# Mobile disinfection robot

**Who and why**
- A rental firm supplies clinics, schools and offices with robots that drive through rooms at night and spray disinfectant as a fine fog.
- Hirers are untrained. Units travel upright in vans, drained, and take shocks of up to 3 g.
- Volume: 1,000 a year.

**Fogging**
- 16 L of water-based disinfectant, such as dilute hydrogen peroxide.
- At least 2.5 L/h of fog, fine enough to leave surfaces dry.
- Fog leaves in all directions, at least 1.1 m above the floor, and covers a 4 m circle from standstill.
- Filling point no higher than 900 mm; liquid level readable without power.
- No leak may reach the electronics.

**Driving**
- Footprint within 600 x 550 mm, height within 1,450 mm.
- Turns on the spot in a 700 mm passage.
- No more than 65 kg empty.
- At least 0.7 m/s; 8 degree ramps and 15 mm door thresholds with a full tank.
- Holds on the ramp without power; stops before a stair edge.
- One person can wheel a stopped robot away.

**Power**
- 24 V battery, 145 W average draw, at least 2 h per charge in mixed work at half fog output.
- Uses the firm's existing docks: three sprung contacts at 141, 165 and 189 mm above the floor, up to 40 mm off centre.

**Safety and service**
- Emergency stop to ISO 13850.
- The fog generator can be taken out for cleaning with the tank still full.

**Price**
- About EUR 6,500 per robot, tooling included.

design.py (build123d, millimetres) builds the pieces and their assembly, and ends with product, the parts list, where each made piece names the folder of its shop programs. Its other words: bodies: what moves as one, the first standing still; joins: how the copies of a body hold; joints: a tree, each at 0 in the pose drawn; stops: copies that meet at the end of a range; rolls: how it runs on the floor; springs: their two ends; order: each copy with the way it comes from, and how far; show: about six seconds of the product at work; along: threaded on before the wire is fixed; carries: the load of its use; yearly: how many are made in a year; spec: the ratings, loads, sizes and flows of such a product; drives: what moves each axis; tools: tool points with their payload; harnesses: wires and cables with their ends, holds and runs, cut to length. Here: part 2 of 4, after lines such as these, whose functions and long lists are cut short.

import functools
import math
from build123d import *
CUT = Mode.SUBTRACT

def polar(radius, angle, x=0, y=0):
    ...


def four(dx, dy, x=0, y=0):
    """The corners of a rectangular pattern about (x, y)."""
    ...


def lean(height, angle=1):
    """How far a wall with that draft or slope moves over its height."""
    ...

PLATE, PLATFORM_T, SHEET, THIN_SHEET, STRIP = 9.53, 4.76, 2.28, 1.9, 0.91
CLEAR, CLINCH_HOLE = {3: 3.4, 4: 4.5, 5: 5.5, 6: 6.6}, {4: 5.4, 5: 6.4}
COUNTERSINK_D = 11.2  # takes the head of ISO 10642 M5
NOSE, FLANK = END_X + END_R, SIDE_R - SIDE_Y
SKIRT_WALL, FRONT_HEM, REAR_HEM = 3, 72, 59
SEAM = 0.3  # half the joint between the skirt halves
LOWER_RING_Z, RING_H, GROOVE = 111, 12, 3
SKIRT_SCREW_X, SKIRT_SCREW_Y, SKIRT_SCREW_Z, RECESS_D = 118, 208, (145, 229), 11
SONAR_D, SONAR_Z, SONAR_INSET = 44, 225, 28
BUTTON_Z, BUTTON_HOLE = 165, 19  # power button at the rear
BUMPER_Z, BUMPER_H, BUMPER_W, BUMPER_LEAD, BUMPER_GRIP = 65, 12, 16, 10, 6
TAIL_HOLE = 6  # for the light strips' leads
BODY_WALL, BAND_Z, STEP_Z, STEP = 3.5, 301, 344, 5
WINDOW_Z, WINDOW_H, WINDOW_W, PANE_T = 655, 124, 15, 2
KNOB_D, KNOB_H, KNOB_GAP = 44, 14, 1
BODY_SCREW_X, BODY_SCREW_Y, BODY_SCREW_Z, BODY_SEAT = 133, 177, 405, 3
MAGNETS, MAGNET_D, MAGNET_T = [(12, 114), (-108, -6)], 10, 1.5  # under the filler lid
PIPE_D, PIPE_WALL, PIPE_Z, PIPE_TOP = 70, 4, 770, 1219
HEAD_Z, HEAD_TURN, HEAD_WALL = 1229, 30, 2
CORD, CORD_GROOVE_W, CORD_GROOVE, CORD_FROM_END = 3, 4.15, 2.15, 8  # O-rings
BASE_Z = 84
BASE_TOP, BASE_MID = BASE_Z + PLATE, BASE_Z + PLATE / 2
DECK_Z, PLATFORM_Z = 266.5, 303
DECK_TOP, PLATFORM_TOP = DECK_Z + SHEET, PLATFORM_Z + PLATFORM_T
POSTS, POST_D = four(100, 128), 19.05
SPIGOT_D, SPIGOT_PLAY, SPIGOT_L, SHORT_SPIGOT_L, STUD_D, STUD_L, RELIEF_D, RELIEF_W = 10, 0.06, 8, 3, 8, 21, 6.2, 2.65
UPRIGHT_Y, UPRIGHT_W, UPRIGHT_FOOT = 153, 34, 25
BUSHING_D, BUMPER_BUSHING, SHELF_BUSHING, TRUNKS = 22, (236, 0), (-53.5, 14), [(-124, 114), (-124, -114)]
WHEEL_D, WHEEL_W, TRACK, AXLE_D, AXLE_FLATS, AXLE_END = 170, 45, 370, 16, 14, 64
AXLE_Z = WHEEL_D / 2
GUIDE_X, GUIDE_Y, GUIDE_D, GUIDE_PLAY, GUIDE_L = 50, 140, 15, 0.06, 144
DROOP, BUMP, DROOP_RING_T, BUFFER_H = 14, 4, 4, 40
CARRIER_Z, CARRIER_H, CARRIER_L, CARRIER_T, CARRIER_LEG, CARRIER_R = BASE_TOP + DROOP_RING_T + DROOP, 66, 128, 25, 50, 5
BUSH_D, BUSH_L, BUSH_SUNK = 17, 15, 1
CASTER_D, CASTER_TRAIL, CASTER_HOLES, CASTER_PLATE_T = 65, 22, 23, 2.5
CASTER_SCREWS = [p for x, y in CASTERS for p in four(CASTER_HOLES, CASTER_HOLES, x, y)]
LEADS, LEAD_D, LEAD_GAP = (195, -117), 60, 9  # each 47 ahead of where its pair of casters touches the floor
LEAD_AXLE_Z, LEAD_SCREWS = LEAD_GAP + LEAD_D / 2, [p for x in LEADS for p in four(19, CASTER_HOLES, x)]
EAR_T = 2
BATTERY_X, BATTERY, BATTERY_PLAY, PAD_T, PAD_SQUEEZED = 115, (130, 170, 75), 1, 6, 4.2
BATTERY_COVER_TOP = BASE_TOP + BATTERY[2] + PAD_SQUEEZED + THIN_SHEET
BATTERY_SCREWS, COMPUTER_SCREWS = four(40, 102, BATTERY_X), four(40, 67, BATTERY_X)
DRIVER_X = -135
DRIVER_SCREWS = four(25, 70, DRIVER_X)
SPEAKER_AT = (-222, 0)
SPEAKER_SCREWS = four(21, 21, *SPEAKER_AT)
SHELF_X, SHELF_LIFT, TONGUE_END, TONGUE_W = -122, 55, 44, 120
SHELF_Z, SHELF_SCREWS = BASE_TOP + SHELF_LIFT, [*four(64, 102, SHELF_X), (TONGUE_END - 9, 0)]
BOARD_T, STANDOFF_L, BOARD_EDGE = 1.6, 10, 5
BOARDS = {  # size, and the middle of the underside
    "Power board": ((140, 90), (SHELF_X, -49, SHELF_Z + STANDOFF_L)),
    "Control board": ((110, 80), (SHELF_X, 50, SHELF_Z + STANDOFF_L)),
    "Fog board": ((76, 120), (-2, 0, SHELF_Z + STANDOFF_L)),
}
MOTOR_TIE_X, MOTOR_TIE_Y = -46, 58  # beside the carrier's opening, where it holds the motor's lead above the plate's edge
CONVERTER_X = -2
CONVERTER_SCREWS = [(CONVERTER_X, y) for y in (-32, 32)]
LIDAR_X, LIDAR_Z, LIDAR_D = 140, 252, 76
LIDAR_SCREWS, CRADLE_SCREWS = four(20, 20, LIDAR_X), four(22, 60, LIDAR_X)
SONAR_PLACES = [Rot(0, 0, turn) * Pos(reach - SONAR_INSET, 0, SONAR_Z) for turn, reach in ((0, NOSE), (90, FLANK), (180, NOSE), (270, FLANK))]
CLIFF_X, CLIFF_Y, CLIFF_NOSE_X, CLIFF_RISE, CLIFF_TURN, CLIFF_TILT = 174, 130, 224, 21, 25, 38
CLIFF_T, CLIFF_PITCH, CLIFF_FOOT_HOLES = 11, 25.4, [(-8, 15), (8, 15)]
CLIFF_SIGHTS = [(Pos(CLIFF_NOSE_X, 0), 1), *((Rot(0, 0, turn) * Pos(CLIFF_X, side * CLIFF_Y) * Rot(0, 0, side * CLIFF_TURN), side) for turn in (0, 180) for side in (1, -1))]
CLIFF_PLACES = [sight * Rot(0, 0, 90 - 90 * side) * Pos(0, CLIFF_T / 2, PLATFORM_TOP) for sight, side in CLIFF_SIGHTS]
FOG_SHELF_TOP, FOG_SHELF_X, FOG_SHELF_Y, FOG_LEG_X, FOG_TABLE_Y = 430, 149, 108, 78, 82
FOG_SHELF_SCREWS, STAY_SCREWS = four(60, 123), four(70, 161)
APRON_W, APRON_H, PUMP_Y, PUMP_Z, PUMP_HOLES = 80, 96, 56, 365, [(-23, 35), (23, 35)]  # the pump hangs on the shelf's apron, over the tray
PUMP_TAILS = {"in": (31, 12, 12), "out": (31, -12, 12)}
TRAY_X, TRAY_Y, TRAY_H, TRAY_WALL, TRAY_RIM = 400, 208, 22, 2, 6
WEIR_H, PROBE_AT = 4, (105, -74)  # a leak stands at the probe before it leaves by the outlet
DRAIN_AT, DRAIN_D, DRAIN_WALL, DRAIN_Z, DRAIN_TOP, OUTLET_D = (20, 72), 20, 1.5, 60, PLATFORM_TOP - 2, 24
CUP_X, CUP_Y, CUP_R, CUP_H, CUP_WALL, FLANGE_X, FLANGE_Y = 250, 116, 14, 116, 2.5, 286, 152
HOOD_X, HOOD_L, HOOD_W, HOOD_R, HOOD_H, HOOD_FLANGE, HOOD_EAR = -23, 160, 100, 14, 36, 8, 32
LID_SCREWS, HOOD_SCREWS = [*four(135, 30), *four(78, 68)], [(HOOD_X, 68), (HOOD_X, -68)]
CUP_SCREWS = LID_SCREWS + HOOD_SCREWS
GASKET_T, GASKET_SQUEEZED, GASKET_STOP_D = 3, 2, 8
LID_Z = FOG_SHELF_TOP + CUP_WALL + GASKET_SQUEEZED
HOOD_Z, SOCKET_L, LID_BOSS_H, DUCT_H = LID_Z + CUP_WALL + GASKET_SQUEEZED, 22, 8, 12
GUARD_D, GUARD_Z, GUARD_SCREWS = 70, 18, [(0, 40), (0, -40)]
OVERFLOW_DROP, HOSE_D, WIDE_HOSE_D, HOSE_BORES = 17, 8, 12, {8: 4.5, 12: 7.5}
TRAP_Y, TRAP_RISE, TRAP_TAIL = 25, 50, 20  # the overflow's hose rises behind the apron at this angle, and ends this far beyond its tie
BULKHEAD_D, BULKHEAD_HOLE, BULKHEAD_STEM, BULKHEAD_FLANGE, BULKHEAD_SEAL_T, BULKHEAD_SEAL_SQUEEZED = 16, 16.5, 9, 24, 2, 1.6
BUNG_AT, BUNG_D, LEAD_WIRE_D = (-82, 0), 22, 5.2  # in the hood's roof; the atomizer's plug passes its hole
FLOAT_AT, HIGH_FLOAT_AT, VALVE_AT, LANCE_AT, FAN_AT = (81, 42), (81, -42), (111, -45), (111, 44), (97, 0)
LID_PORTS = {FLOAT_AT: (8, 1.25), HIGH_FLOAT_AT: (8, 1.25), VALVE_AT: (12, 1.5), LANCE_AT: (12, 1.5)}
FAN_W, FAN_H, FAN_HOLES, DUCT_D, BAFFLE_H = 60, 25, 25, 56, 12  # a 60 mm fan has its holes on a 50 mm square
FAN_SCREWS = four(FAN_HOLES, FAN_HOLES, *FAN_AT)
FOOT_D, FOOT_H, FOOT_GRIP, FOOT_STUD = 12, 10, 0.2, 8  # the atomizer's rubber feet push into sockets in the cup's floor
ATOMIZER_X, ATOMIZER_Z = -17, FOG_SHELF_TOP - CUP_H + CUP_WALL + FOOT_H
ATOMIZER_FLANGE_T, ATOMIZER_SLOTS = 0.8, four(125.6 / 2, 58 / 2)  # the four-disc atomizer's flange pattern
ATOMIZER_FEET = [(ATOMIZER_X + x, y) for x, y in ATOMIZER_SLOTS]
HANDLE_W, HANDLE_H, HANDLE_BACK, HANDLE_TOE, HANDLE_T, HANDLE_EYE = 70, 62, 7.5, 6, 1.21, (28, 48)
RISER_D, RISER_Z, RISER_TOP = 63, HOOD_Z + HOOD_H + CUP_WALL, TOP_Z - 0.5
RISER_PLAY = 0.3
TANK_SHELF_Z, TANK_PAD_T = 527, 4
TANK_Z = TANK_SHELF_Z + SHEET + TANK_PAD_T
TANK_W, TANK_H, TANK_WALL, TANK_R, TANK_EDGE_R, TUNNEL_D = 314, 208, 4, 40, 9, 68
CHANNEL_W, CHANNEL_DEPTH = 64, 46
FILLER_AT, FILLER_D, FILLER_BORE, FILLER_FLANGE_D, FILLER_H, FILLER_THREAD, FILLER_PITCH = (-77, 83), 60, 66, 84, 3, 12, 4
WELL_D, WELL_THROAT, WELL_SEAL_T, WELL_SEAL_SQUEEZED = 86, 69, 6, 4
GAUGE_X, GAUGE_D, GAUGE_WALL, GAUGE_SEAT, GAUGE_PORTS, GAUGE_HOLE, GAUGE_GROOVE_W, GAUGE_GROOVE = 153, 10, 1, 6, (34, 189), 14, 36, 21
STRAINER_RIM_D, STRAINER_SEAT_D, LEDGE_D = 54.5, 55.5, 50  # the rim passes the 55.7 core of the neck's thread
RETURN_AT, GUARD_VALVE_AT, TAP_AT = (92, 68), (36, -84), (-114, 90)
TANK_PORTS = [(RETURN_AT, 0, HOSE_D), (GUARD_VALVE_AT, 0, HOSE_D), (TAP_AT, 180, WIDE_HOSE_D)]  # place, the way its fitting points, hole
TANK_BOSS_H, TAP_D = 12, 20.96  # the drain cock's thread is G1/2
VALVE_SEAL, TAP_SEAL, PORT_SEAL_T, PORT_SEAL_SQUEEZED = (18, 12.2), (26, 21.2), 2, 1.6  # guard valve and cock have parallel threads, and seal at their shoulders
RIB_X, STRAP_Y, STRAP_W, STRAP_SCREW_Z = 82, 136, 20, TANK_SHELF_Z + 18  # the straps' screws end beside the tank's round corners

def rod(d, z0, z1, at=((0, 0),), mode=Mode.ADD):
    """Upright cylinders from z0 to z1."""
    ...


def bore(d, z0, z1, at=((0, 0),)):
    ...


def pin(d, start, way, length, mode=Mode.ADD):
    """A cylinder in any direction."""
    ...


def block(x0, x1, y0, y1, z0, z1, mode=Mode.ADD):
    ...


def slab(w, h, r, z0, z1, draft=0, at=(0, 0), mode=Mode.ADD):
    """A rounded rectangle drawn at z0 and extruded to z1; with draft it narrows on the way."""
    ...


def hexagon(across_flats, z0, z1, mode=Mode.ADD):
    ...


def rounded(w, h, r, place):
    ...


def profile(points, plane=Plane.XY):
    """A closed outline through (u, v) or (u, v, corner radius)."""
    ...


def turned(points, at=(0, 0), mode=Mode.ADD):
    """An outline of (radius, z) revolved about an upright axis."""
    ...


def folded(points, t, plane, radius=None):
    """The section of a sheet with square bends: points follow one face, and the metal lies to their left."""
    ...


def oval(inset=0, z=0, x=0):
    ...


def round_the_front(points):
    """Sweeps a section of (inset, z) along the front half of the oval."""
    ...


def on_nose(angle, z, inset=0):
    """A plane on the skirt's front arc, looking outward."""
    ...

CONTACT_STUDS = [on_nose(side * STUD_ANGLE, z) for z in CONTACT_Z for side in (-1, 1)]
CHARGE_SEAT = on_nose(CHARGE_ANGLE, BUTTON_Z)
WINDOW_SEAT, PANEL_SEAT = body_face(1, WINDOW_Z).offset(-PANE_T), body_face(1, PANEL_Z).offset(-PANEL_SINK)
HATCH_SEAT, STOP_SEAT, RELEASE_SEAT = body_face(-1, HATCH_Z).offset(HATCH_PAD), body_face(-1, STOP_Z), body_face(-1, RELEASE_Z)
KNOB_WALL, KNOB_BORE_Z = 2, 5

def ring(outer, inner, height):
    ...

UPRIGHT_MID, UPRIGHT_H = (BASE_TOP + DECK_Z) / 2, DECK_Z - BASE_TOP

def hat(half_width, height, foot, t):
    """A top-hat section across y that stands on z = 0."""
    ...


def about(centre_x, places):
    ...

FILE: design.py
def make_fog_shelf():
    """A bridge in whose opening the fog cup hangs; a notch lets its overflow elbow pass, and an apron in front takes the pump."""
    top = FOG_SHELF_TOP - PLATFORM_TOP
    with BuildPart() as shelf:
        extrude(hat(FOG_SHELF_Y, top, 24, SHEET), FOG_LEG_X, both=True)
        slab(FLANGE_X, 2 * FOG_TABLE_Y, 12, top - SHEET, top)
        extrude(folded([(FOG_SHELF_X, top - APRON_H), (FOG_SHELF_X, top), (FOG_LEG_X, top)], SHEET, Plane.XZ), APRON_W / 2, both=True)
        for up, across in PUMP_HOLES:
            pin(CLINCH_HOLE[4], (FOG_SHELF_X, PUMP_Y - across, PUMP_Z - PLATFORM_TOP + up), ASTERN, SHEET, CUT)
        slab(CUP_X + 2 * CUP_WALL + 1, CUP_Y + 2 * CUP_WALL + 1, CUP_R + CUP_WALL, top - SHEET, top, mode=CUT)
        slab(30, 56, 6, top - SHEET, top, at=(DRAIN_AT[0], CUP_Y / 2 + CUP_WALL), mode=CUT)
        bore(CLINCH_HOLE[4], top - SHEET, top, CUP_SCREWS)
        bore(CLEAR[5], 0, SHEET, FOG_SHELF_SCREWS)
    return shelf.part


SHELF_LIP = TANK_W / 2 + SHEET


def make_tank_shelf():
    """Four lips hold the tank in place; the front and rear ones take its straps, which so leave the tank's channel open for the shell's buttons."""
    lips = [(-SHELF_LIP, 26), (-SHELF_LIP, 0), (SHELF_LIP, 0), (SHELF_LIP, 26)]
    with BuildPart() as shelf:
        extrude(folded(lips, SHEET, Plane.XZ), STRAP_Y + STRAP_W / 2, both=True)
        extrude(folded(lips, SHEET, Plane.YZ), 110, both=True)
        slab(TANK_W - 16, TANK_W - 16, 6, 0, SHEET)
        bore(CLEAR[6], 0, SHEET, POSTS)
        bore(RISER_D + 3, 0, SHEET)
        extrude(fitting_openings(), SHEET, mode=CUT)
        for y in (-STRAP_Y, STRAP_Y):
            pin(CLINCH_HOLE[4], (-SHELF_LIP, y, STRAP_SCREW_Z - TANK_SHELF_Z), AHEAD, 2 * SHELF_LIP, CUT)
    return shelf.part


def fitting_openings():
    """Where the tank's fittings and its float switch pass through pad and shelf."""
    with BuildSketch() as openings:
        with Locations(*[Pos(*at) * Rot(0, 0, turn) * Pos(6, 0) for at, turn, hole in TANK_PORTS]):
            RectangleRounded(48, 36, 8)
        with Locations(FILLER_AT):
            Circle(13)
    return openings.sketch


def make_tank_pad():
    with BuildPart() as pad:
        slab(TANK_W - 20, TANK_W - 20, 20, 0, TANK_PAD_T)
        bore(14, 0, TANK_PAD_T, POSTS)
        bore(TUNNEL_D + 12, 0, TANK_PAD_T)
        slab(2 * CHANNEL_DEPTH, CHANNEL_W, 12, 0, TANK_PAD_T, at=(-TANK_W / 2, 0), mode=CUT)
        extrude(fitting_openings(), TANK_PAD_T, mode=CUT)
    return pad.part


def make_battery_pad():
    with BuildPart() as pad:
        slab(100, 115, 5, 0, PAD_T)
    return pad.part


def make_tank_strap():
    """Its slots take up the scatter of the tank's height."""
    side, top = SHELF_LIP + STRIP, TANK_Z + TANK_H + STRIP - STRAP_SCREW_Z
    with BuildPart() as strap:
        extrude(folded([(side, -12), (side, top), (-side, top), (-side, -12)], STRIP, Plane.YZ, 2), STRAP_W / 2, both=True)
        with BuildSketch(Plane.XZ):
            SlotCenterToCenter(6, CLEAR[4], rotation=90)
        extrude(amount=side, both=True, mode=CUT)
    return strap.part


def tray_form(depth):
    """The drip tray's basin, that deep under its outer face, running on above the rim."""
    with BuildPart() as basin:
        inset = 2 * (TRAY_RIM + lean(TRAY_H, 10) + depth - lean(depth, 10))
        slab(TRAY_X - inset, TRAY_Y - inset, 20 - depth, depth, TRAY_H + depth, -10)
        fillet(basin.edges().group_by(Axis.Z)[0], 7 - depth)
    return basin.part


def make_drip_tray():
    with BuildPart() as tray:
        add(tray_form(0))
        block(-TRAY_X / 2, TRAY_X / 2, -TRAY_Y / 2, TRAY_Y / 2, TRAY_H - TRAY_WALL, TRAY_H)
        add(tray_form(TRAY_WALL), mode=CUT)
        for z, radius in ((TRAY_H - TRAY_WALL, 3), (TRAY_H, 3 + TRAY_WALL)):
            rim = tray.faces().filter_by(Plane.XY).filter_by_position(Axis.Z, z - 0.1, z + 0.1)[0]
            fillet(rim.inner_wires()[0].edges(), radius)
        bore(OUTLET_D, 0, TRAY_WALL, [DRAIN_AT])
    return tray.part


def make_drain_pipe():
    """Leads the tray's spill, and the tank's drain hose, past the electrics to the floor."""
    return ring(DRAIN_D, DRAIN_D - 2 * DRAIN_WALL, DRAIN_TOP - DRAIN_Z)


# ---------------------------------------------------------------- tank and fog unit

@functools.cache
def tank_solid(depth):
    """The tank that deep under its skin: drafted from mid height, with the gauge's groove, slosh ribs, a cable channel and the riser's tunnel."""
    half, mid, r, edge = TANK_W / 2 - depth, TANK_H / 2, TANK_R - depth, TANK_EDGE_R - depth
    side = [(half - GAUGE_GROOVE, GAUGE_GROOVE_W / 2 + depth, 6 + depth), (half, GAUGE_GROOVE_W / 2 + depth, 13 - depth), (half, half, r)]
    for x in (RIB_X, -RIB_X):
        side += [(x + 20 + depth / 4, half, 20 - depth), (x, half - 10 - depth / 8, 12 + depth), (x - 20 - depth / 4, half, 20 - depth)]
    side += [(-half, half, r), (-half, CHANNEL_W / 2 + depth, 14 - depth), (CHANNEL_DEPTH - half, CHANNEL_W / 2 + depth, 12 + depth)]
    plan = profile(side + [(x, -y, radius) for x, y, radius in side[::-1]], Plane.XY.offset(mid))
    tunnel = TUNNEL_D / 2 + depth
    with BuildPart() as tank:
        for way in (1, -1):
            wall = Solid.extrude(plan.face(), (0, 0, way * (mid - depth)))
            add(wall.draft(wall.faces().filter_by(Plane.XY, reverse=True), Plane((0, 0, mid), z_dir=(0, 0, way)), 1))
        turned([(0, 0), (tunnel + lean(mid, 2), 0), (tunnel, mid), (tunnel + lean(mid, 2), TANK_H), (0, TANK_H)], mode=CUT)
        ends = tank.faces().filter_by(Plane.XY)
        fillet(ends.edges(), edge)
    return tank.part


FLOAT_HOLE = 8.5
GAUGE_MOUTHS = [(TANK_W / 2 - GAUGE_GROOVE - lean(abs(z - TANK_H / 2)), 0, z) for z in GAUGE_PORTS]
GAUGE_L = GAUGE_PORTS[1] - GAUGE_PORTS[0] - 2 * GAUGE_SEAT


def make_tank():
    with BuildPart() as tank:
        add(tank_solid(0))
        add(tank_solid(TANK_WALL), mode=CUT)
        bore(FILLER_BORE, TANK_H - TANK_WALL, TANK_H, [FILLER_AT])
        for at, turn, hole in TANK_PORTS:
            bore(hole, 0, TANK_WALL, [at])
        bore(FLOAT_HOLE, 0, TANK_WALL, [FILLER_AT])
        for x, y, z in GAUGE_MOUTHS:
            pin(GAUGE_HOLE, (x + 1, y, z), (-1, 0, 0), TANK_WALL + 2, CUT)
    return tank.part


def make_sight_tube():
    """Stands behind the level window, open to the tank at both ends; a red ball floats in it."""
    return ring(GAUGE_D, GAUGE_D - 2 * GAUGE_WALL, GAUGE_L)


CUP_DRAFT = 1.5
OVERFLOW_SEAT = Plane((DRAIN_AT[0], CUP_Y / 2 + CUP_WALL - lean(OVERFLOW_DROP + CUP_WALL, CUP_DRAFT), -OVERFLOW_DROP),
                      (0, -lean(1, CUP_DRAFT), -1), (0, -1, lean(1, CUP_DRAFT)))


def cup_form(depth):
    """The fog cup's basin that deep under its outer face; z = 0 is the underside of its flange."""
    grow = CUP_WALL - depth
    with BuildPart() as basin:
        slab(CUP_X + 2 * grow, CUP_Y + 2 * grow, CUP_R + grow, CUP_WALL, depth - CUP_H, CUP_DRAFT)
        fillet(basin.edges().group_by(Axis.Z)[0], 3 + grow)
    return basin.part


def screw_boss(at, foot, top):
    """A boss for a 3.5 mm thread-forming screw."""
    root = foot - math.copysign(0.5, top - foot)
    turned([(1.28, foot), (0, foot), (0, root), (3.7, root), (3.5, top), (1.45, top)], at)


def make_fog_cup(drilled=True):
    """The liquid stands 33 over the atomizer's discs, 25 under the overflow and 50 under the lid. Four fins steer the atomizer to its sockets."""
    floor, grip = CUP_WALL - CUP_H, (FOOT_D - FOOT_GRIP) / 2
    mouth = floor + FOOT_H - 1
    with BuildPart() as cup:
        add(cup_form(0))
        slab(FLANGE_X, FLANGE_Y, 24, 0, CUP_WALL)
        add(cup_form(CUP_WALL), mode=CUT)
        for at in ATOMIZER_FEET:
            turned([(grip - 0.08, floor - 0.5), (grip + 2.1, floor - 0.5), (grip + 1.9, mouth), (grip + 1.2, mouth), (grip, mouth - 2.5)], at)
        for x, side in four(40, 1, ATOMIZER_X):
            loft([rounded(2.2, 15, 0.4, Pos(x, side * 48.3, floor - 0.3)), rounded(1.2, 2, 0.4, Pos(x, side * 56.3, floor + 45))])
        rod(GASKET_STOP_D, 0, CUP_WALL + GASKET_SQUEEZED, CUP_SCREWS)
        bore(CLEAR[4], 0, CUP_WALL + GASKET_SQUEEZED, CUP_SCREWS)
        if drilled:
            pin(BULKHEAD_HOLE, OVERFLOW_SEAT.offset(-1).origin, OVERFLOW_SEAT.z_dir, CUP_WALL + 2, CUT)
    return cup.part


def make_fog_lid(tapped=True):
    """An opening that passes the atomizer. Fan duct, baffle and four threaded ports lie ahead of it, and leave the way to the hatch free."""
    w = CUP_WALL
    with BuildPart() as lid:
        slab(FLANGE_X, FLANGE_Y, 24, 0, 9, 1)
        slab(FLANGE_X - 4.5, FLANGE_Y - 4.5, 22, w, 10, -1, mode=CUT)
        slab(HOOD_L, HOOD_W, HOOD_R, 0, w, -2, (HOOD_X, 0), CUT)
        turned([(0, 0), (DUCT_D / 2 + 2.2, 0), (DUCT_D / 2 + 2, DUCT_H), (0, DUCT_H)], FAN_AT)
        turned([(0, 0), (DUCT_D / 2, 0), (DUCT_D / 2 + 0.2, DUCT_H), (0, DUCT_H)], FAN_AT, CUT)
        for at in FAN_SCREWS:
            screw_boss(at, w, DUCT_H)
        slab(2.2, CUP_Y - 12, 0.8, 0, -BAFFLE_H, 1, (FAN_AT[0] - DUCT_D / 2 - 2, 0))
        bore(CLEAR[4], 0, w, CUP_SCREWS)
        for at, (d, pitch) in LID_PORTS.items():
            turned([(0, 0), (d / 2 + 3.2, 0), (d / 2 + 3, LID_BOSS_H), (0, LID_BOSS_H)], at)
            if tapped:
                bore(d, 0, LID_BOSS_H, [at])
            else:
                turned([(0, 0), (d / 2 - pitch, 0), (d / 2 - pitch + 0.2, LID_BOSS_H), (0, LID_BOSS_H)], at, CUT)
    return lid.part


def make_fog_hood():
    """Settling chamber with the riser's socket. With riser and bung pulled out and two thumb screws undone, it leaves by the hatch and bares the discs."""
    w, at, throat, socket = CUP_WALL, (HOOD_X, 0), RISER_D / 2 - PIPE_WALL, RISER_D / 2 + RISER_PLAY
    roof, top, spigot, edge = HOOD_H + w, HOOD_H + w + SOCKET_L, -GASKET_SQUEEZED - 2, FLANGE_Y / 2 - 3
    long, wide, ear = HOOD_L / 2 + HOOD_FLANGE, HOOD_W / 2 + HOOD_FLANGE, HOOD_EAR / 2
    half = [(long, wide, 22), (ear, wide, 6), (ear, edge, 4), (-ear, edge, 4), (-ear, wide, 6), (-long, wide, 22)]
    with BuildPart() as hood:
        extrude(profile([(HOOD_X + side * x, side * y, r) for side in (1, -1) for x, y, r in half]), w, taper=1)
        for z in (roof, spigot):
            slab(HOOD_L - 0.6, HOOD_W - 0.6, HOOD_R, 0, z, 1, at)
        for x, side in four(11, 1, HOOD_X):
            gusset = [(side * (HOOD_W / 2 - 2), w), (side * (edge - 1), w), (side * (edge - 1), w + 1), (side * (HOOD_W / 2 - 2), w + 9)]
            rib = Solid.extrude(profile([(x - 0.9, w), (x + 0.9, w), (x + 0.7, w + 9), (x - 0.7, w + 9)], Plane.XZ).face(), (0, side * edge, 0))
            add(rib & Solid.extrude(profile(gusset, Plane.YZ.offset(x - 1)).face(), (2, 0, 0)))
        for z, draft in ((HOOD_H, 1), (spigot, -1)):
            slab(HOOD_L - 0.6 - 2 * w, HOOD_W - 0.6 - 2 * w, HOOD_R - w, 0, z, draft, at, CUT)
        turned([(0, roof), (socket + w + 0.3, roof), (socket + w, top), (0, top)])
        turned([(0, HOOD_H), (throat, HOOD_H), (throat, roof), (socket, roof), (socket + 0.2, top - 1.5), (socket + 0.9, top), (0, top)], mode=CUT)
        turned([(0, HOOD_H), (BUNG_D / 2, HOOD_H), (BUNG_D / 2 + 0.1, roof), (0, roof)], BUNG_AT, CUT)
        for boss in GUARD_SCREWS:
            screw_boss(boss, HOOD_H, GUARD_Z)
        rod(GASKET_STOP_D, -GASKET_SQUEEZED, 0, HOOD_SCREWS)
        bore(CLEAR[4], -GASKET_SQUEEZED, w, HOOD_SCREWS)
    return hood.part


def make_splash_guard():
    """Hangs under the riser's throat: the fountains break on it, and only fog passes round its edge."""
    with BuildPart() as guard:
        with BuildSketch():
            Circle(GUARD_D / 2)
            SlotCenterToCenter(math.dist(*GUARD_SCREWS), 11, rotation=90)
        extrude(amount=STRIP)
        bore(4, 0, STRIP, GUARD_SCREWS)
    return guard.part


def make_atomizer_handle():
    """An eye for a finger at each end of the atomizer, to lift it off its sockets and press it back."""
    wide, high = HANDLE_EYE
    with BuildPart() as handle:
        extrude(folded([(-HANDLE_TOE, 0), (HANDLE_BACK, 0), (HANDLE_BACK, HANDLE_H)], HANDLE_T, Plane.XZ), HANDLE_W / 2, both=True)
        half = [(HANDLE_W / 2, 0), (HANDLE_W / 2, 10), (wide / 2 + 6, HANDLE_H, 12)]
        extrude(profile(half + [(-p[0], *p[1:]) for p in half[::-1]], Plane.YZ), HANDLE_W, both=True, mode=Mode.INTERSECT)
        extrude(rounded(wide, high, 8, Plane.YZ * Pos(0, HANDLE_H / 2)), HANDLE_W, mode=CUT)
        bore(CLEAR[4], 0, HANDLE_T, [(0, y) for x, y in ATOMIZER_SLOTS[:2]])
    return handle.part


def make_hood_gasket():
    with BuildPart() as gasket:
        slab(HOOD_L + 10, HOOD_W + 10, HOOD_R + 5, 0, GASKET_T)
        slab(HOOD_L - 0.5, HOOD_W - 0.5, HOOD_R, 0, GASKET_T, mode=CUT)
    return gasket.part


def make_well_seal():
    return ring(FILLER_FLANGE_D, WELL_THROAT, WELL_SEAL_T)


def make_cup_gasket():
    with BuildPart() as gasket:
        slab(FLANGE_X, FLANGE_Y, 24, 0, GASKET_T)
        slab(CUP_X + 1, CUP_Y + 1, CUP_R, 0, GASKET_T, mode=CUT)
        bore(GASKET_STOP_D + 0.8, 0, GASKET_T, CUP_SCREWS)
    return gasket.part


def bare_board(name):
    (w, h), _ = BOARDS[name]
    with BuildPart() as board:
        block(-w / 2, w / 2, -h / 2, h / 2, 0, BOARD_T)
        bore(3.2, 0, BOARD_T, four(w / 2 - BOARD_EDGE, h / 2 - BOARD_EDGE))
    return board.part


def make_power_board():
    return bare_board("Power board")


def make_control_board():
    return bare_board("Control board")


def make_fog_board():
    return bare_board("Fog board")


# ---------------------------------------------------------------- bought units, insides

HUB_BEARINGS = (-22, 10)
UP, DOWN, AHEAD, ASTERN, LEFT, RIGHT = (0, 0, 1), (0, 0, -1), (1, 0, 0), (-1, 0, 0), (0, 1, 0), (0, -1, 0)

# Width, height and depth of each plug's socket, and the units' sockets as (plug, mouth, way out, way of the pin row)
PLUGS = {"XT30": (10.2, 5.2, 6), "XT60": (14.3, 7, 8), "MR30": (11.7, 5.5, 6), "USB-A": (12, 4.5, 12), "JST XH 3": (9.8, 5.7, 5), "JST XH 4": (12.3, 5.7, 5),
         "JST XH 7": (19.8, 5.7, 5), "JST PH 2": (5.8, 4.5, 4.5), "JST PH 3": (7.8, 4.5, 4.5), "JST PH 4": (9.8, 4.5, 4.5)}
DRIVER_SOCKETS = {"supply": ("XT60", (0, -64, 15), RIGHT, AHEAD), "can": ("JST XH 4", (-10, 64, 15), LEFT, AHEAD),
                  "left phases": ("MR30", (48.5, 14, 15), AHEAD, LEFT), "left encoder": ("JST XH 7", (48.5, 44, 15), AHEAD, LEFT),
                  "right phases": ("MR30", (48.5, -14, 15), AHEAD, RIGHT), "right encoder": ("JST XH 7", (48.5, -44, 15), AHEAD, RIGHT)}
COMPUTER_SOCKETS = {name: (plug, (-55, y, 16), ASTERN, LEFT)
                    for name, plug, y in (("supply", "JST XH 3", -8), ("lidar", "USB-A", -38), ("serial", "JST PH 3", 18), ("audio", "JST PH 2", 44))}
CONVERTER_SOCKET = ("XT30", (20, -26, 12), RIGHT, UP)
SONAR_SOCKET = ("JST PH 4", (0, 0, -16), DOWN, LEFT)


def cut_sockets(*sockets):
    for plug, mouth, out, row in sockets:
        width, height, depth = PLUGS[plug]
        extrude(rounded(width + 0.4, height + 0.4, 0.2, Plane(mouth, row, out)), -depth, mode=CUT)


def make_hub_stator():
    """Fixed axle with its flats, the 27-slot core and the brake's magnet; z runs outward from the middle of the tyre."""
    shoulder = GUIDE_Y + CARRIER_T / 2 - TRACK / 2
    with BuildPart() as stator:
        turned([(0, -AXLE_END), (AXLE_D / 2 - 0.5, -AXLE_END), (AXLE_D / 2, 0.5 - AXLE_END), (AXLE_D / 2, shoulder), (10, shoulder), (10, -22),
                (8.5, -22), (8.5, -12), (11, -12), (11, -2), (32, -2), (32, -11), (54, -11), (54, 9), (32, 9), (32, 2), (11, 2), (11, 10),
                (8.5, 10), (8.5, 20), (0, 20)])
        turned([(13, 2), (31, 2), (31, 13.5), (22, 13.5), (22, 9), (13, 9)])
        for side in (-1, 1):
            block(-AXLE_D, AXLE_D, side * AXLE_FLATS / 2, side * AXLE_D, -AXLE_END, shoulder, CUT)
        with PolarLocations(48, 27):
            Box(16, 3, 30, mode=CUT)
    return stator.part


def make_hub_rotor():
    """Rim with its magnet ring, the two covers with their bearing seats, and the brake's disc."""
    with BuildPart() as rotor:
        turned([(10.5, -24.5), (22, -24.5), (26, -20), (66, -20), (66, 20), (26, 20), (22, 24), (0, 24), (0, 21), (15, 21), (15, 20), (17.55, 20),
                (17.55, 10), (21, 10), (21, 14), (31, 14), (31, 16), (60, 16), (60, 10), (55, 10), (55, -12), (60, -12), (60, -16), (21, -16), (21, -12),
                (17.55, -12), (17.55, -22.1), (10.5, -22.1)])
    return rotor.part


def make_hub_bearing():
    return ring(35, 17, 10)


def make_tyre():
    with BuildPart() as tyre:
        turned([(66, -WHEEL_W / 2), (AXLE_Z, -WHEEL_W / 2, 8), (AXLE_Z, WHEEL_W / 2, 8), (66, WHEEL_W / 2)])
        with PolarLocations(72, 36):
            Cylinder(3, WHEEL_W, mode=CUT)
    return tyre.part


def make_caster_plate():
    """Top plate with the upper race and king pin; z = 0 is its mounting face."""
    with BuildPart() as plate:
        slab(62, 62, 6, -CASTER_PLATE_T, 0)
        bore(CLEAR[6], -CASTER_PLATE_T, 0, four(CASTER_HOLES, CASTER_HOLES))
        turned([(0, -1), (21, -1), (21, -7), (5, -7), (5, -14.1), (11, -14.1), (11, -16), (0, -16)])
    return plate.part


def make_caster_fork():
    axle = CASTER_D / 2 - BASE_Z
    with BuildPart() as fork:
        rod(44, -14, -7.05)
        bore(10.1, -14, -7)
        leg = [(14, -13), (-15, -13), (-CASTER_TRAIL - 10, axle - 9, 7), (-CASTER_TRAIL + 6, axle - 9, 7)]
        for y in (-14, 16.5):
            extrude(profile(leg, Plane.XZ.offset(-y)), 2.5)
        pin(8, (-CASTER_TRAIL, -18, axle), (0, 1, 0), 36)
    return fork.part


def caster_wheel(d):
    r = d / 2
    with BuildPart() as wheel:
        half = [(4.05, 13.8), (10, 13.8), (12, 7), (r - 10.5, 7), (r - 8.5, 12), (r, 12, 5)]
        turned(half + [(p[0], -p[1], *p[2:]) for p in half[::-1]])
    return wheel.part


def make_caster_wheel():
    return caster_wheel(CASTER_D)


def make_leading_wheel():
    return caster_wheel(LEAD_D)


def make_leading_fork():
    """A fixed castor's plate, legs and axle; z = 0 is its mounting face."""
    axle = LEAD_AXLE_Z - BASE_Z
    with BuildPart() as fork:
        slab(54, 62, 6, -CASTER_PLATE_T, 0)
        bore(CLEAR[6], -CASTER_PLATE_T, 0, about(LEADS[0], LEAD_SCREWS[:4]))
        for y in (-14, 16.5):
            extrude(profile([(24, -1), (-24, -1), (-8, axle - 9, 7), (8, axle - 9, 7)], Plane.XZ.offset(-y)), 2.5)
        pin(8, (0, -18, axle), (0, 1, 0), 36)
    return fork.part


def make_cliff_sensor():
    """Looks along -z through two lenses; its screws pass along y."""
    with BuildPart() as sensor:
        extrude(rounded(31, 20, 2, Plane.XZ), CLIFF_T / 2, both=True)
        bore(7, -10, -9, [(-5, 0), (5, 0)])
        for side in (-1, 1):
            pin(3.2, (side * CLIFF_PITCH / 2, -CLIFF_T / 2, 0), (0, 1, 0), CLIFF_T, CUT)
    return sensor.part


def make_guide_bush():
    return ring(BUSH_D + 0.05, GUIDE_D + 0.04, BUSH_L)


def make_bump_buffer():
    with BuildPart() as buffer:
        turned([(0, -BUFFER_H), (12.5, -BUFFER_H, 2), (12.5, 0), (3, 0), (3, 9), (0, 9)])
    return buffer.part


def make_safety_edge():
    """Pressure-sensitive rubber strip with a channel that grips the bumper plate."""
    h, slot, root = BUMPER_H / 2, PLATFORM_T / 2 - 0.02, BUMPER_W - BUMPER_GRIP
    with BuildPart() as edge:
        round_the_front([(0, -h, 3), (BUMPER_W, -h), (BUMPER_W, -slot), (root, -slot), (root, slot), (BUMPER_W, slot), (BUMPER_W, h), (0, h, 3)])
        extrude(edge.faces().filter_by(Plane.YZ), BUMPER_LEAD - 1, dir=(-1, 0, 0))
    return edge.part


def make_lower_light_strip():
    h = RING_H / 2
    with BuildPart() as strip:
        round_the_front([(-0.8, 1 - h), (0, -h), (GROOVE, 1.5 - h), (GROOVE, h - 1.5), (0, h), (-0.8, h - 1)])
        block(-1, SEAM, -NOSE, NOSE, -RING_H, RING_H, CUT)
        pin(TAIL_HOLE - 0.5, (NOSE - 1, 0, 0), (-1, 0, 0), 8)
    return strip.part


def make_upper_light_ring():
    with BuildPart() as light:
        extrude(oval(), RING_H)
        chamfer(light.edges().group_by(Axis.Z)[-1], 2)
        extrude(oval(STEP - 0.35), RING_H, mode=CUT)
    return light.part


def make_sonar():
    """Ranging head with a raised rim, on an M24 stem; z = 0 is the face that bears on its bracket."""
    r, face = SONAR_D / 2, SONAR_INSET + 1.5
    with BuildPart() as sonar:
        turned([(0, -16), (12, -16), (12, 0), (r, 0), (r, face, 1), (r - 3, face), (r - 3, face - 4), (0, face - 4)])
        cut_sockets(SONAR_SOCKET)
    return sonar.part


def make_sonar_face():
    """The head's dished metal horn round the transducer."""
    r = SONAR_D / 2 - 3
    with BuildPart() as horn:
        turned([(5, 0), (r, 0), (r, 3.4), (r - 4, 3.4), (r - 5, 2.4), (5, 1)])
    return horn.part


def make_battery():
    with BuildPart() as pack:
        slab(BATTERY[0], BATTERY[1], 6, 0, BATTERY[2])
    return pack.part


def make_computer():
    """Fanless box with a finned lid; sockets on the rear face, antenna stud on the front."""
    with BuildPart() as box:
        slab(110, 148, 4, 0, EAR_T)
        slab(110, 118, 4, 0, 36)
        with Locations((0, 0, 36)), GridLocations(0, 8, 1, 13):
            Box(110, 4.5, 12, mode=CUT)
        bore(CLEAR[4], 0, EAR_T, about(BATTERY_X, COMPUTER_SCREWS))
        pin(6.35, (55, 45, 18), (1, 0, 0), 8)
        cut_sockets(*COMPUTER_SOCKETS.values())
    return box.part

def make_antenna():
    with BuildPart() as antenna:
        turned([(3.175, 0), (5, 0), (5, 14), (4, 48, 3), (0, 48), (0, 7), (3.175, 7)])
    return antenna.part


def make_wheel_driver():
    with BuildPart() as driver:
        slab(97, 150, 3, 0, EAR_T)
        slab(97, 128, 2, 0, 31)
        with Locations((0, 0, 31)), GridLocations(0, 9, 1, 11):
            Box(70, 3, 3, mode=CUT)
        bore(CLEAR[4], 0, EAR_T, about(DRIVER_X, DRIVER_SCREWS))
        cut_sockets(*DRIVER_SOCKETS.values())
    return driver.part


def make_speaker():
    with BuildPart() as speaker:
        slab(52, 52, 5, 0, EAR_T)
        turned([(0, 0), (24, 0), (24, 4), (15, 14), (17, 14), (17, 24), (0, 24)])
        turned([(0, 0), (21, 0), (8, 9), (0, 7)], mode=CUT)
        bore(CLEAR[3], 0, EAR_T, about(SPEAKER_AT[0], SPEAKER_SCREWS))
    return speaker.part


def make_lidar_base():
    with BuildPart() as base:
        turned([(0, 0), (LIDAR_D / 2, 0), (LIDAR_D / 2, 20, 2), (10, 20), (10, 26), (13, 26), (13, 29), (0, 29)])
        bore(3, 0, 8, about(LIDAR_X, LIDAR_SCREWS))
    return base.part


def make_lidar_head():
    with BuildPart() as head:
        turned([(10.05, 20.6), (36, 20.6), (35, 43, 4), (0, 43), (0, 29.05), (13.05, 29.05), (13.05, 25.95), (10.05, 25.95)])
        for y, d in ((-12, 8), (12, 13)):
            pin(d, (28, y, 33), (1, 0, 0), 10, CUT)
    return head.part


def make_push_button():
    with BuildPart() as button:
        turned([(0, -30), (8, -30), (8, -18), (9.45, -18), (9.45, 0), (11, 0), (10, 2), (7.5, 2), (7.5, 1.2), (7, 1.2), (7, 2), (0, 2)])
    return button.part


def make_charge_socket():
    """Three-pin circular socket under its screw cap; z = 0 is the skirt's face."""
    with BuildPart() as socket:
        turned([(0, -14), (6, -14), (6, -10), (7.95, -10), (7.95, 0), (9.5, 0), (9.5, 1.5), (8, 1.5), (8, 2), (9, 2), (9, 7, 1), (0, 7)])
    return socket.part


def make_stop_switch():
    """Bezel, M22 barrel and the body with two opening contacts; z = 0 is the panel's face."""
    with BuildPart() as switch:
        turned([(0, -28), (10, -28), (10, -12), (11, -12), (11, 0), (14.5, 0), (14.5, 8), (6, 8), (6, 2), (8, 2), (8, -5), (0, -5)])
    return switch.part


def make_stop_mushroom():
    with BuildPart() as mushroom:
        turned([(0, -1), (7.95, -1), (7.95, 2), (5.95, 2), (5.95, 13), (20, 13), (20, 21, 4), (0, 24)])
    return mushroom.part


def hose_tail(start, way, length, hose=HOSE_D):
    """A tail with a union nut that clamps the hose."""
    pin(hose, start, way, length)
    pin(hose + 4, Vector(start) + Vector(way) * (length - 8), way, 8)
    pin(HOSE_BORES[hose], start, way, length, CUT)


TAP_STEM, TAP_PLUG_Z, TAP_L = 10, 16, 46


def make_drain_tap():
    """Plug cock that screws into the tank's floor, behind the hatch; z = 0 is its shoulder."""
    with BuildPart() as tap:
        rod(TAP_D, -TAP_STEM, 0)
        block(-13, 13, -13, 13, 0, 30)
        hose_tail((0, 0, 0), UP, TAP_L, WIDE_HOSE_D)
        bore(HOSE_BORES[WIDE_HOSE_D], -TAP_STEM, 0)
        pin(16.1, (0, -10, TAP_PLUG_Z), (0, 1, 0), 23, CUT)
        pin(18.1, (0, -10, TAP_PLUG_Z), (0, 1, 0), 2.1, CUT)
    return tap.part


def make_drain_plug():
    with BuildPart() as plug:
        pin(16, (0, -9.95, 0), (0, 1, 0), 26)
        pin(18, (0, -9.95, 0), (0, 1, 0), 2)
        block(-13, 13, 14, 28, -2.5, 2.5)
        pin(HOSE_BORES[WIDE_HOSE_D], (-9, 0, 0), (1, 0, 0), 18, CUT)
    return plug.part


def make_potentiometer():
    """17 mm case with an M7 bush and a locating lug; z = 0 bears on the back of the panel."""
    with BuildPart() as pot:
        rod(17, -9, 0)
        rod(7, 0, 6.5)
        block(-7.5, 7.5, -14, 0, -5, -3)
        rod(2.6, -3, 1.8, [(-8, 0)])
        bore(6.06, -4, 6.5)
        bore(12.1, -6.05, -3.95)
    return pot.part


def make_potentiometer_shaft():
    tip = PANE_T + KNOB_GAP + KNOB_H - KNOB_WALL
    with BuildPart() as shaft:
        rod(6, -4, tip)
        rod(12, -6, -4)
        block(-3, 3, 1.5, 3, 7, tip, CUT)
    return shaft.part


def make_atomizer():
    """Four-disc ultrasonic atomizer with its level probe."""
    discs = [(-35.5, -24), (-11.5, 24), (9.5, -24), (33.5, 24)]
    with BuildPart() as atomizer:
        with BuildSketch():
            RectangleRounded(140.8, 84.6, 9)
            with Locations(*ATOMIZER_SLOTS):
                SlotOverall(8, 5, mode=CUT)
        extrude(amount=ATOMIZER_FLANGE_T)
        extrude(profile([(-42.3, 0.8), (42.3, 0.8), (42.3, 24), (6.5, 27.5), (-6.5, 27.5), (-42.3, 24)], Plane.YZ), 111.8 / 2, both=True)
        rod(28, 20, 28.5, discs)
        bore(16, 25, 28.5, discs)
        rod(9, 27, 37, [(15.6, 0)])
        with Locations((15.6, 0, 41)):
            Sphere(7)
        pin(10, (-55, 0, 14), (-1, 0, 0), 12)
    return atomizer.part


def make_atomizer_foot():
    """z = 0 bears under the flange."""
    with BuildPart() as foot:
        turned([(0, -FOOT_H), (FOOT_D / 2, -FOOT_H, 2), (FOOT_D / 2, 0), (2, 0), (2, FOOT_STUD), (0, FOOT_STUD)])
    return foot.part


def make_cable_bung():
    """A flanged plug with a collar round the lead; z = 0 lies on the hood's roof."""
    r, lead = BUNG_D / 2, LEAD_WIRE_D / 2
    with BuildPart() as bung:
        turned([(lead, -6), (r - 0.8, -6), (r + 0.3, -3), (r + 0.3, 0), (r + 3, 0), (r + 3, 3, 1), (5, 3), (5, 8), (lead, 8)])
    return bung.part


def make_fan():
    """Square frame with its motor on four struts; it blows downward."""
    with BuildPart() as fan:
        slab(FAN_W, FAN_W, 4, 0, FAN_H)
        bore(DUCT_D + 1.5, 0, FAN_H)
        bore(4.3, 0, FAN_H, four(FAN_HOLES, FAN_HOLES))
        with Locations((0, 0, 1.5)), PolarLocations(20, 4, 45):
            Box(20, 3, 3)
        turned([(0, 0), (15, 0), (15, 3), (10, 3), (10, 14), (12, 14), (12, 19), (0, 19)])
    return fan.part


def make_impeller():
    with BuildPart() as impeller:
        with Locations((0, 0, 13.5)), PolarLocations(20, 7):
            Box(18, 1.2, 20, rotation=(40, 0, 0))
        rod(DUCT_D - 0.5, 4, 23, mode=Mode.INTERSECT)
        bore(28, 0, FAN_H)
        turned([(10.05, 4), (15, 4), (15, 23, 2), (0, 23), (0, 19.05), (12.05, 19.05), (12.05, 13.95), (10.05, 13.95)])
    return impeller.part


def make_feed_valve():
    """Angle solenoid valve: hose tail at the side, M12 outlet below, coil on top."""
    with BuildPart() as valve:
        rod(12, -10, 0)
        rod(24, 0, 20)
        slab(26, 26, 3, 20, 48)
        hose_tail((0, 0, 10), (0, -1, 0), 24)
        bore(4.5, -10, 12)
    return valve.part


def make_suction_lance():
    with BuildPart() as lance:
        tip = FOG_SHELF_TOP - CUP_H + CUP_WALL + 3 - LID_Z - LID_BOSS_H
        rod(8, tip, 0)
        rod(12, -LID_BOSS_H, 0)
        hexagon(15, 0, 25)
        hose_tail((0, 0, 18), (1, 0, 0), 17)
        bore(4.5, tip, 20)
    return lance.part


def hose_elbow(hose, flange, seat, stem_d, stem):
    """z = 0 lies on the vessel's outer face, +z points into it, and the flange stands off by seat."""
    r, passage = hose / 2, HOSE_BORES[hose]
    with BuildPart() as elbow:
        turned([(0, -20 - r), (r + 2.5, -20 - r), (r + 2.5, -3 - seat), (flange / 2, -3 - seat), (flange / 2, -seat), (stem_d / 2, -seat), (stem_d / 2, stem), (0, stem)])
        hose_tail((0, 0, -18), (1, 0, 0), 22, hose)
        bore(passage, -18 - 0.45 * passage, stem)
    return elbow.part


def make_tank_elbow():
    return hose_elbow(HOSE_D, 22, 0, HOSE_D - 0.2, 3)


def make_overflow_elbow():
    """Pushed straight through the cup's wall; the nut inside draws it onto its seal, and it need not turn."""
    return hose_elbow(WIDE_HOSE_D, BULKHEAD_FLANGE, BULKHEAD_SEAL_SQUEEZED, BULKHEAD_D, BULKHEAD_STEM)


def weld_boss(thread, hole):
    """Threaded socket; z = 0 lies on the tank's outer face, and +z points into it."""
    r = thread / 2
    with BuildPart() as boss:
        turned([(0, -TANK_BOSS_H), (r + 4, -TANK_BOSS_H), (r + 4, -3), (r + 6, -3), (r + 6, 0), (hole / 2 - 0.1, 0), (hole / 2 - 0.1, 3), (0, 3)])
        bore(thread, -TANK_BOSS_H, -1.5)
        bore(HOSE_BORES[hole], -TANK_BOSS_H, 3)
    return boss.part


def make_gauge_elbow():
    """Its spigot pushes along -x into a grommet; its socket takes the sight tube."""
    with BuildPart() as elbow:
        rod(GAUGE_D + 4, -7, 16)
        pin(GAUGE_D + 0.3, (0, 0, 0), ASTERN, 27)
        pin(5, (0, 0, 0), ASTERN, 27, CUT)
        bore(5, -3, GAUGE_SEAT)
        bore(GAUGE_D + 0.1, GAUGE_SEAT, 16)
    return elbow.part


def make_gauge_grommet():
    r = GAUGE_HOLE / 2 + 0.15
    with BuildPart() as grommet:
        turned([(GAUGE_D / 2, -6), (r, -6), (r, 0), (9, 0), (9, 2), (GAUGE_D / 2, 2)])
    return grommet.part


def make_gauge_ball():
    with BuildPart() as ball:
        Sphere(3.5)
    return ball.part


def make_tray_outlet():
    """Flanged socket for the drain pipe, with a low weir; z = 0 lies on the tray's floor."""
    r, seat = OUTLET_D / 2 - 0.05, DRAIN_TOP - PLATFORM_TOP - TRAY_WALL
    mouth, socket = DRAIN_D / 2 - DRAIN_WALL, DRAIN_D / 2 + 0.05
    with BuildPart() as outlet:
        turned([(mouth, WEIR_H), (socket, WEIR_H), (socket, 1), (r + 4, 1), (r + 4, 0), (r, 0), (r, seat - 12), (socket, seat - 12), (socket, seat), (mouth, seat)])
    return outlet.part


def make_leak_probe():
    """Potted block with two stainless pins that end 1 over the tray's floor."""
    with BuildPart() as probe:
        slab(24, 18, 2, 0, 10)
        block(0, 20, -7, 7, 6, 10)
        rod(2, 1, 6, [(17, -4), (17, 4)])
    return probe.part


def float_switch(stem):
    """Stem with its float; z = 0 is the shoulder, and the M8 thread carries the leads out."""
    with BuildPart() as switch:
        rod(8, -12, stem)
        hexagon(13, 0, 4)
        turned([(3, stem - 24), (12, stem - 24, 2), (12, stem - 6, 2), (3, stem - 6)])
        rod(12, stem - 2, stem)
    return switch.part


STRAINER_Z = FILLER_H - FILLER_THREAD - 3


def make_filler_neck():
    """Flush weld-in neck with an inside thread, air holes and a ledge for the strainer; z = 0 lies on the tank's roof."""
    r, spigot, flange, seat, ledge = FILLER_D / 2, FILLER_BORE / 2 - 0.1, FILLER_FLANGE_D / 2, STRAINER_SEAT_D / 2, LEDGE_D / 2
    with BuildPart() as neck:
        turned([(ledge, STRAINER_Z - 3), (spigot, STRAINER_Z - 3), (spigot, 0), (flange, 0), (flange, FILLER_H), (r, FILLER_H),
                (r, STRAINER_Z + 2), (seat, STRAINER_Z + 2), (seat, STRAINER_Z), (ledge, STRAINER_Z)])
        pin(4, (-flange, 0, -TANK_WALL - 2), AHEAD, 2 * flange, CUT)
    return neck.part


def make_strainer():
    r, rim = LEDGE_D / 2 - 0.3, STRAINER_RIM_D / 2
    with BuildPart() as strainer:
        turned([(0, -60), (r - 3, -60), (r, 0), (rim, 0), (rim, 1.5), (r - 1, 1.5), (r - 4, -59), (0, -59)])
        with Locations((0, 0, -32)), PolarLocations(r - 2, 24):
            Box(8, 2, 50, mode=CUT)
    return strainer.part


def make_filler_cap():
    """Vented plug with a grip bar, which stands free in the filler well."""
    r = FILLER_D / 2
    with BuildPart() as cap:
        turned([(0, 0), (r - 3, 0), (r - 3, -FILLER_THREAD), (r, -FILLER_THREAD), (r, 0), (r + 3, 0), (r + 3, 3, 1.5), (0, 3)])
        slab(56, 9, 4, 3, 19, 2)
        bore(2, 0, 3, [(0, 16)])
    return cap.part


def make_return_pump():
    """Diaphragm pump on its foot; both hose tails leave the head along x."""
    with BuildPart() as pump:
        slab(58, 30, 4, 0, EAR_T, at=(0, 35))
        block(-10, 10, 22, 48, 0, 12)
        pin(28, (0, 18, 21), (0, 1, 0), 50)
        slab(38, 42, 6, 2, 40)
        for x, y, z in PUMP_TAILS.values():
            hose_tail((x - 16, y, z), AHEAD, 16)
        bore(CLEAR[4], 0, EAR_T, PUMP_HOLES)
    return pump.part


def make_converter():
    with BuildPart() as converter:
        slab(30, 74, 4, 0, EAR_T)
        slab(56, 52, 3, 0, 24)
        with Locations((0, 0, 24)), GridLocations(7, 0, 7, 1):
            Box(3.5, 52, 10, mode=CUT)
        bore(CLEAR[4], 0, EAR_T, about(CONVERTER_X, CONVERTER_SCREWS))
        cut_sockets(CONVERTER_SOCKET)
    return converter.part


# ---------------------------------------------------------------- standard parts

def make_cable_bushing():
    with BuildPart() as bushing:
        turned([(9, -10), (BUSHING_D / 2 + 0.02, -10), (BUSHING_D / 2 + 0.02, 0), (13, 0), (13, 1.6), (9, 1.6, 1)])
    return bushing.part


def make_trunk_sleeve():
    """A bushing whose collar keeps liquid on the platform out of the base."""
    with BuildPart() as sleeve:
        turned([(9, -6), (BUSHING_D / 2 + 0.2, -6), (BUSHING_D / 2 + 0.2, 0), (13, 0), (13, 2), (10.5, 2), (10.5, 15), (9, 15, 1)])
    return sleeve.part


MOUNT_H = 4.5


def make_tie_mount():
    with BuildPart() as mount:
        slab(19, 19, 2, 0, 1.6)
        slab(10, 7, 1, 0, MOUNT_H)
        block(-2.2, 2.2, -5, 5, 1.6, MOUNT_H - 1.2, CUT)
    return mount.part


def make_shelf_spacer():
    with BuildPart() as spacer:
        hexagon(8, 0, SHELF_LIFT)
        rod(5, -8, 0)
        bore(5, SHELF_LIFT - 12, SHELF_LIFT)
    return spacer.part


def make_standoff():
    return ring(4.2, 3, STANDOFF_L)


def make_insert():
    with BuildPart() as insert:
        rod(4, -4, 0)
        bore(3, -4, 0)
    return insert.part


def o_ring(tube_d):
    """As it sits, stretched into a tube's groove."""
    with BuildPart() as seal:
        Torus((tube_d + CORD) / 2 - CORD_GROOVE - 0.2, CORD / 2)
    return seal.part


def nut(d, across_flats, height):
    with BuildPart() as part:
        hexagon(across_flats, 0, height)
        bore(d, 0, height)
    return part.part


def make_lock_nut():
    with BuildPart() as lock:
        hexagon(13, 0, 6.8)
        turned([(0, 6.8), (6.1, 6.8), (5.2, 9.2), (0, 9.2)])
        bore(STUD_D, 0, 9.2)
    return lock.part


def clinch_nut(d):
    with BuildPart() as clinch:
        rod(CLINCH_HOLE[d], -0.9, 0)
        rod({4: 7.9, 5: 8.7}[d], 0, 2)
        bore(d, -0.9, 2)
    return clinch.part


def make_magnet():
    with BuildPart() as magnet:
        rod(MAGNET_D, 0, MAGNET_T)
    return magnet.part


def make_thumb_screw():
    """Its long collar brings the head up above the hood's roof."""
    with BuildPart() as screw:
        turned([(0, -16), (1.5, -16), (2, -15.5), (2, 0), (4, 0), (4, HOOD_H), (8, HOOD_H), (8, HOOD_H + 8, 0.5), (0, HOOD_H + 8)])
    return screw.part


def countersunk_screw(length):
    head = COUNTERSINK_D / 2
    with BuildPart() as screw:
        turned([(0, -length), (2, -length), (2.5, 0.5 - length), (2.5, 2.5 - head), (head, 0), (0, 0)])
        hexagon(3, -2.2, 0, CUT)
    return screw.part


def make_weld_stud():
    with BuildPart() as stud:
        rod(5.5, -0.8, 0)
        rod(4, -14, 0)
    return stud.part


def cap_screw(d, length):
    head, key = {3: (5.5, 2.5), 5: (8.5, 4), 6: (10, 5)}[d]
    with BuildPart() as screw:
        turned([(0, -length), (0.38 * d, -length), (d / 2, 0.12 * d - length), (d / 2, 0), (head / 2, 0), (head / 2, d, 0.5), (0, d)])
        hexagon(key, 0.45 * d, d, CUT)
    return screw.part


def button_screw(d, length):
    head, high, key = {3: (5.7, 1.65, 2), 4: (7.6, 2.2, 2.5), 5: (9.5, 2.75, 3), 6: (10.5, 3.3, 4)}[d]
    with BuildPart() as screw:
        turned([(0, -length), (0.38 * d, -length), (d / 2, 0.12 * d - length), (d / 2, 0), (head / 2, 0), (head / 2, 0.15 * high),
                (0.42 * head, 0.62 * high, 0.4 * d), (0.62 * key, high), (0, high)])
        hexagon(key, 0.4 * high, high, CUT)
    return screw.part


def tapping_screw(d, length):
    with BuildPart() as screw:
        turned([(0, -length), (0.35, -length), (d / 2, 0.8 * d - length), (d / 2, 0), (3.3, 0), (3.3, 2.9, 1.2), (0, 2.9)])
        block(-1.9, 1.9, -0.4, 0.4, 1.3, 2.9, CUT)
        block(-0.4, 0.4, -1.9, 1.9, 1.3, 2.9, CUT)
    return screw.part


# ---------------------------------------------------------------- places

FLIP, HALF_TURN = Rot(180, 0, 0), Rot(0, 0, 180)
SIDES = {"left": Location(), "right": HALF_TURN}


def on_top(places, z):
    return [Pos(x, y, z) for x, y in places]


def from_below(places, z):
    return [Pos(x, y, z) * FLIP for x, y in places]


def facing(point, way):
    return Plane(point, z_dir=way).location


def both_sides(*places):
    return [side * place for side in SIDES.values() for place in places]


def on_guides(z):
    return both_sides(Pos(GUIDE_X, GUIDE_Y, z), Pos(-GUIDE_X, GUIDE_Y, z))


HUBS = both_sides(Plane((0, TRACK / 2, AXLE_Z), (1, 0, 0), (0, 1, 0)).location)
CAP_Z = AXLE_Z - AXLE_FLATS / 2 - PLATE
UPRIGHTS = both_sides(Pos(SKIRT_SCREW_X, UPRIGHT_Y, UPRIGHT_MID), Pos(SKIRT_SCREW_X, -UPRIGHT_Y, UPRIGHT_MID) * FLIP)
RETURN_ELBOW = Pos(*RETURN_AT, TANK_Z)
GUARD_VALVE, TAP = (Plane((*at, TANK_Z - TANK_BOSS_H - PORT_SEAL_SQUEEZED), RIGHT, DOWN).location for at in (GUARD_VALVE_AT, TAP_AT))
OVERFLOW = Pos(0, 0, FOG_SHELF_TOP) * OVERFLOW_SEAT.location
GAUGE_ELBOWS = [Pos(GAUGE_X, 0, TANK_Z + GAUGE_PORTS[0]), Pos(GAUGE_X, 0, TANK_Z + GAUGE_PORTS[1]) * FLIP]
CLIFFS = [place * Pos(0, -CLIFF_T / 2, CLIFF_RISE) * Rot(0, -side * CLIFF_TILT, 0) for place, (sight, side) in zip(CLIFF_PLACES, CLIFF_SIGHTS)]
PORT_Z = LID_Z + LID_BOSS_H
FAN, FEED_VALVE, BUNG = Pos(*FAN_AT, LID_Z + DUCT_H), Pos(*VALVE_AT, PORT_Z), Pos(*BUNG_AT, RISER_Z)
ATOMIZER = Pos(ATOMIZER_X, 0, ATOMIZER_Z)
STAYS = both_sides(Pos(0, BODY_SCREW_Y, PLATFORM_TOP))
PANEL, HATCH = PANEL_SEAT.location, HATCH_SEAT.location
STOP, RELEASE = STOP_SEAT.location, RELEASE_SEAT.location
TAP_PLUG = TAP * Pos(0, 0, TAP_PLUG_Z)
BUTTON, CHARGE_SOCKET = facing((-NOSE, 0, BUTTON_Z), (-1, 0, 0)), HALF_TURN * CHARGE_SEAT.location
HEAD = Pos(0, 0, HEAD_Z) * Rot(0, 0, HEAD_TURN)
WASHER_M8, WASHER_M4, NUT_M4, LUG_T = 1.6, 0.8, 3.2, 0.8
STUD_SEATS = [stud.location * Pos(0, 0, -SKIRT_WALL - 0.04) * FLIP for stud in CONTACT_STUDS]
LUG_SEATS = [seat * Pos(0, 0, WASHER_M4 + NUT_M4) for seat in STUD_SEATS[::2]]  # each lug lies between two nuts, clear of the plastic
DRIVER, COMPUTER, CONVERTER = Pos(DRIVER_X, 0, BASE_TOP), Pos(BATTERY_X, 0, BATTERY_COVER_TOP), Pos(CONVERTER_X, 0, SHELF_Z) * Rot(0, 180, 0)
PUMP, PROBE = Plane((FOG_SHELF_X, PUMP_Y, PUMP_Z), UP, AHEAD).location, Pos(*PROBE_AT, PLATFORM_TOP + TRAY_WALL)
SONARS = [place * Rot(0, 90, 0) for place in SONAR_PLACES]

# Adhesive tie mounts: what each sticks on, and its plane, with x along the bundle
MOUNTS = {
    "left motor": ("Base plate-1", Plane((MOTOR_TIE_X, MOTOR_TIE_Y, BASE_TOP), ASTERN, UP)),
    "right motor": ("Base plate-1", Plane((MOTOR_TIE_X, -MOTOR_TIE_Y, BASE_TOP), ASTERN, UP)),
    "bumper": ("Base plate-1", Plane((205, 55, BASE_TOP), LEFT, UP)),
    "speaker rear": ("Base plate-1", Plane((-205, 62, BASE_TOP), LEFT, UP)),
    "speaker front": ("Base plate-1", Plane((-50, 78, BASE_TOP), AHEAD, UP)),
    "battery side": ("Battery cover-1", Plane((80, BATTERY[1] / 2 + BATTERY_PLAY + THIN_SHEET, 135), ASTERN, LEFT)),
    "front sonar": ("Lidar cradle-1", Plane((LIDAR_X, 0, LIDAR_Z - THIN_SHEET), ASTERN, DOWN)),
    "deck middle": ("Lidar deck-1", Plane((10, 30, DECK_Z), ASTERN, DOWN)),
    "left sonar": ("Lidar deck-1", Plane((-15, 125, DECK_Z), RIGHT, DOWN)),
    "right sonar": ("Lidar deck-1", Plane((-15, -125, DECK_Z), LEFT, DOWN)),
    "deck right": ("Lidar deck-1", Plane((-75, -45, DECK_Z), LEFT, DOWN)),
    "charger": ("Lidar deck-1", Plane((-150, 45, DECK_Z), ASTERN, DOWN)),
    "charging": ("Lidar deck-1", Plane((10, -70, DECK_Z), ASTERN, DOWN)),
    "skirt plug": ("Lidar deck-1", Plane((135, -95, DECK_Z), ASTERN, DOWN)),
    "trunk": ("Board shelf-1", Plane((-80, -102, SHELF_Z + THIN_SHEET), AHEAD, UP)),
    **{f"cliff {name}": ("Platform-1", Plane((x, y, PLATFORM_TOP), LEFT, UP))
       for name, (x, y) in zip(("front left", "front right", "rear left", "rear right"), four(215, 55))},
    "stay front": ("Shell stay-1", Plane((110, 162, PLATFORM_TOP + SHEET), ASTERN, UP)),
    "stay rear": ("Shell stay-1", Plane((-25, 162, PLATFORM_TOP + SHEET), ASTERN, UP)),
    "fog front": ("Fog shelf-1", Plane((58, -FOG_SHELF_Y, 385), AHEAD, RIGHT)),
    "fog rear": ("Fog shelf-1", Plane((-58, -FOG_SHELF_Y, 385), AHEAD, RIGHT)),
    "cup float": ("Tank shelf-1", Plane((75, 0, TANK_SHELF_Z), LEFT, DOWN)),
    "guard valve": ("Tank shelf-1", Plane((-65, -112, TANK_SHELF_Z), AHEAD, DOWN)),
    "skirt": ("Front skirt-1", Plane(on_nose(-20, 205, SKIRT_WALL + 0.2).origin, UP, -on_nose(-20, 0).z_dir)),
    "trap": ("Fog shelf-1", Plane((FOG_SHELF_X - SHEET, TRAP_Y, PUMP_Z), (0, *polar(1, 180 - TRAP_RISE)), ASTERN)),
}
MOUNT_NAMES = {name: f"Tie mount-{k}" for k, name in enumerate(MOUNTS, 1)}

# Each fastening job: the standard part, and where its copies sit, z pointing the way they come from.
# The axle caps' screws are tightened to 6 N m, the M8 nuts to 10 N m. Screws in the frame take medium threadlocker, which has no join
FASTENERS = {
    "casters": ("Cap screw M6x10", from_below(CASTER_SCREWS + LEAD_SCREWS, BASE_Z - CASTER_PLATE_T)),
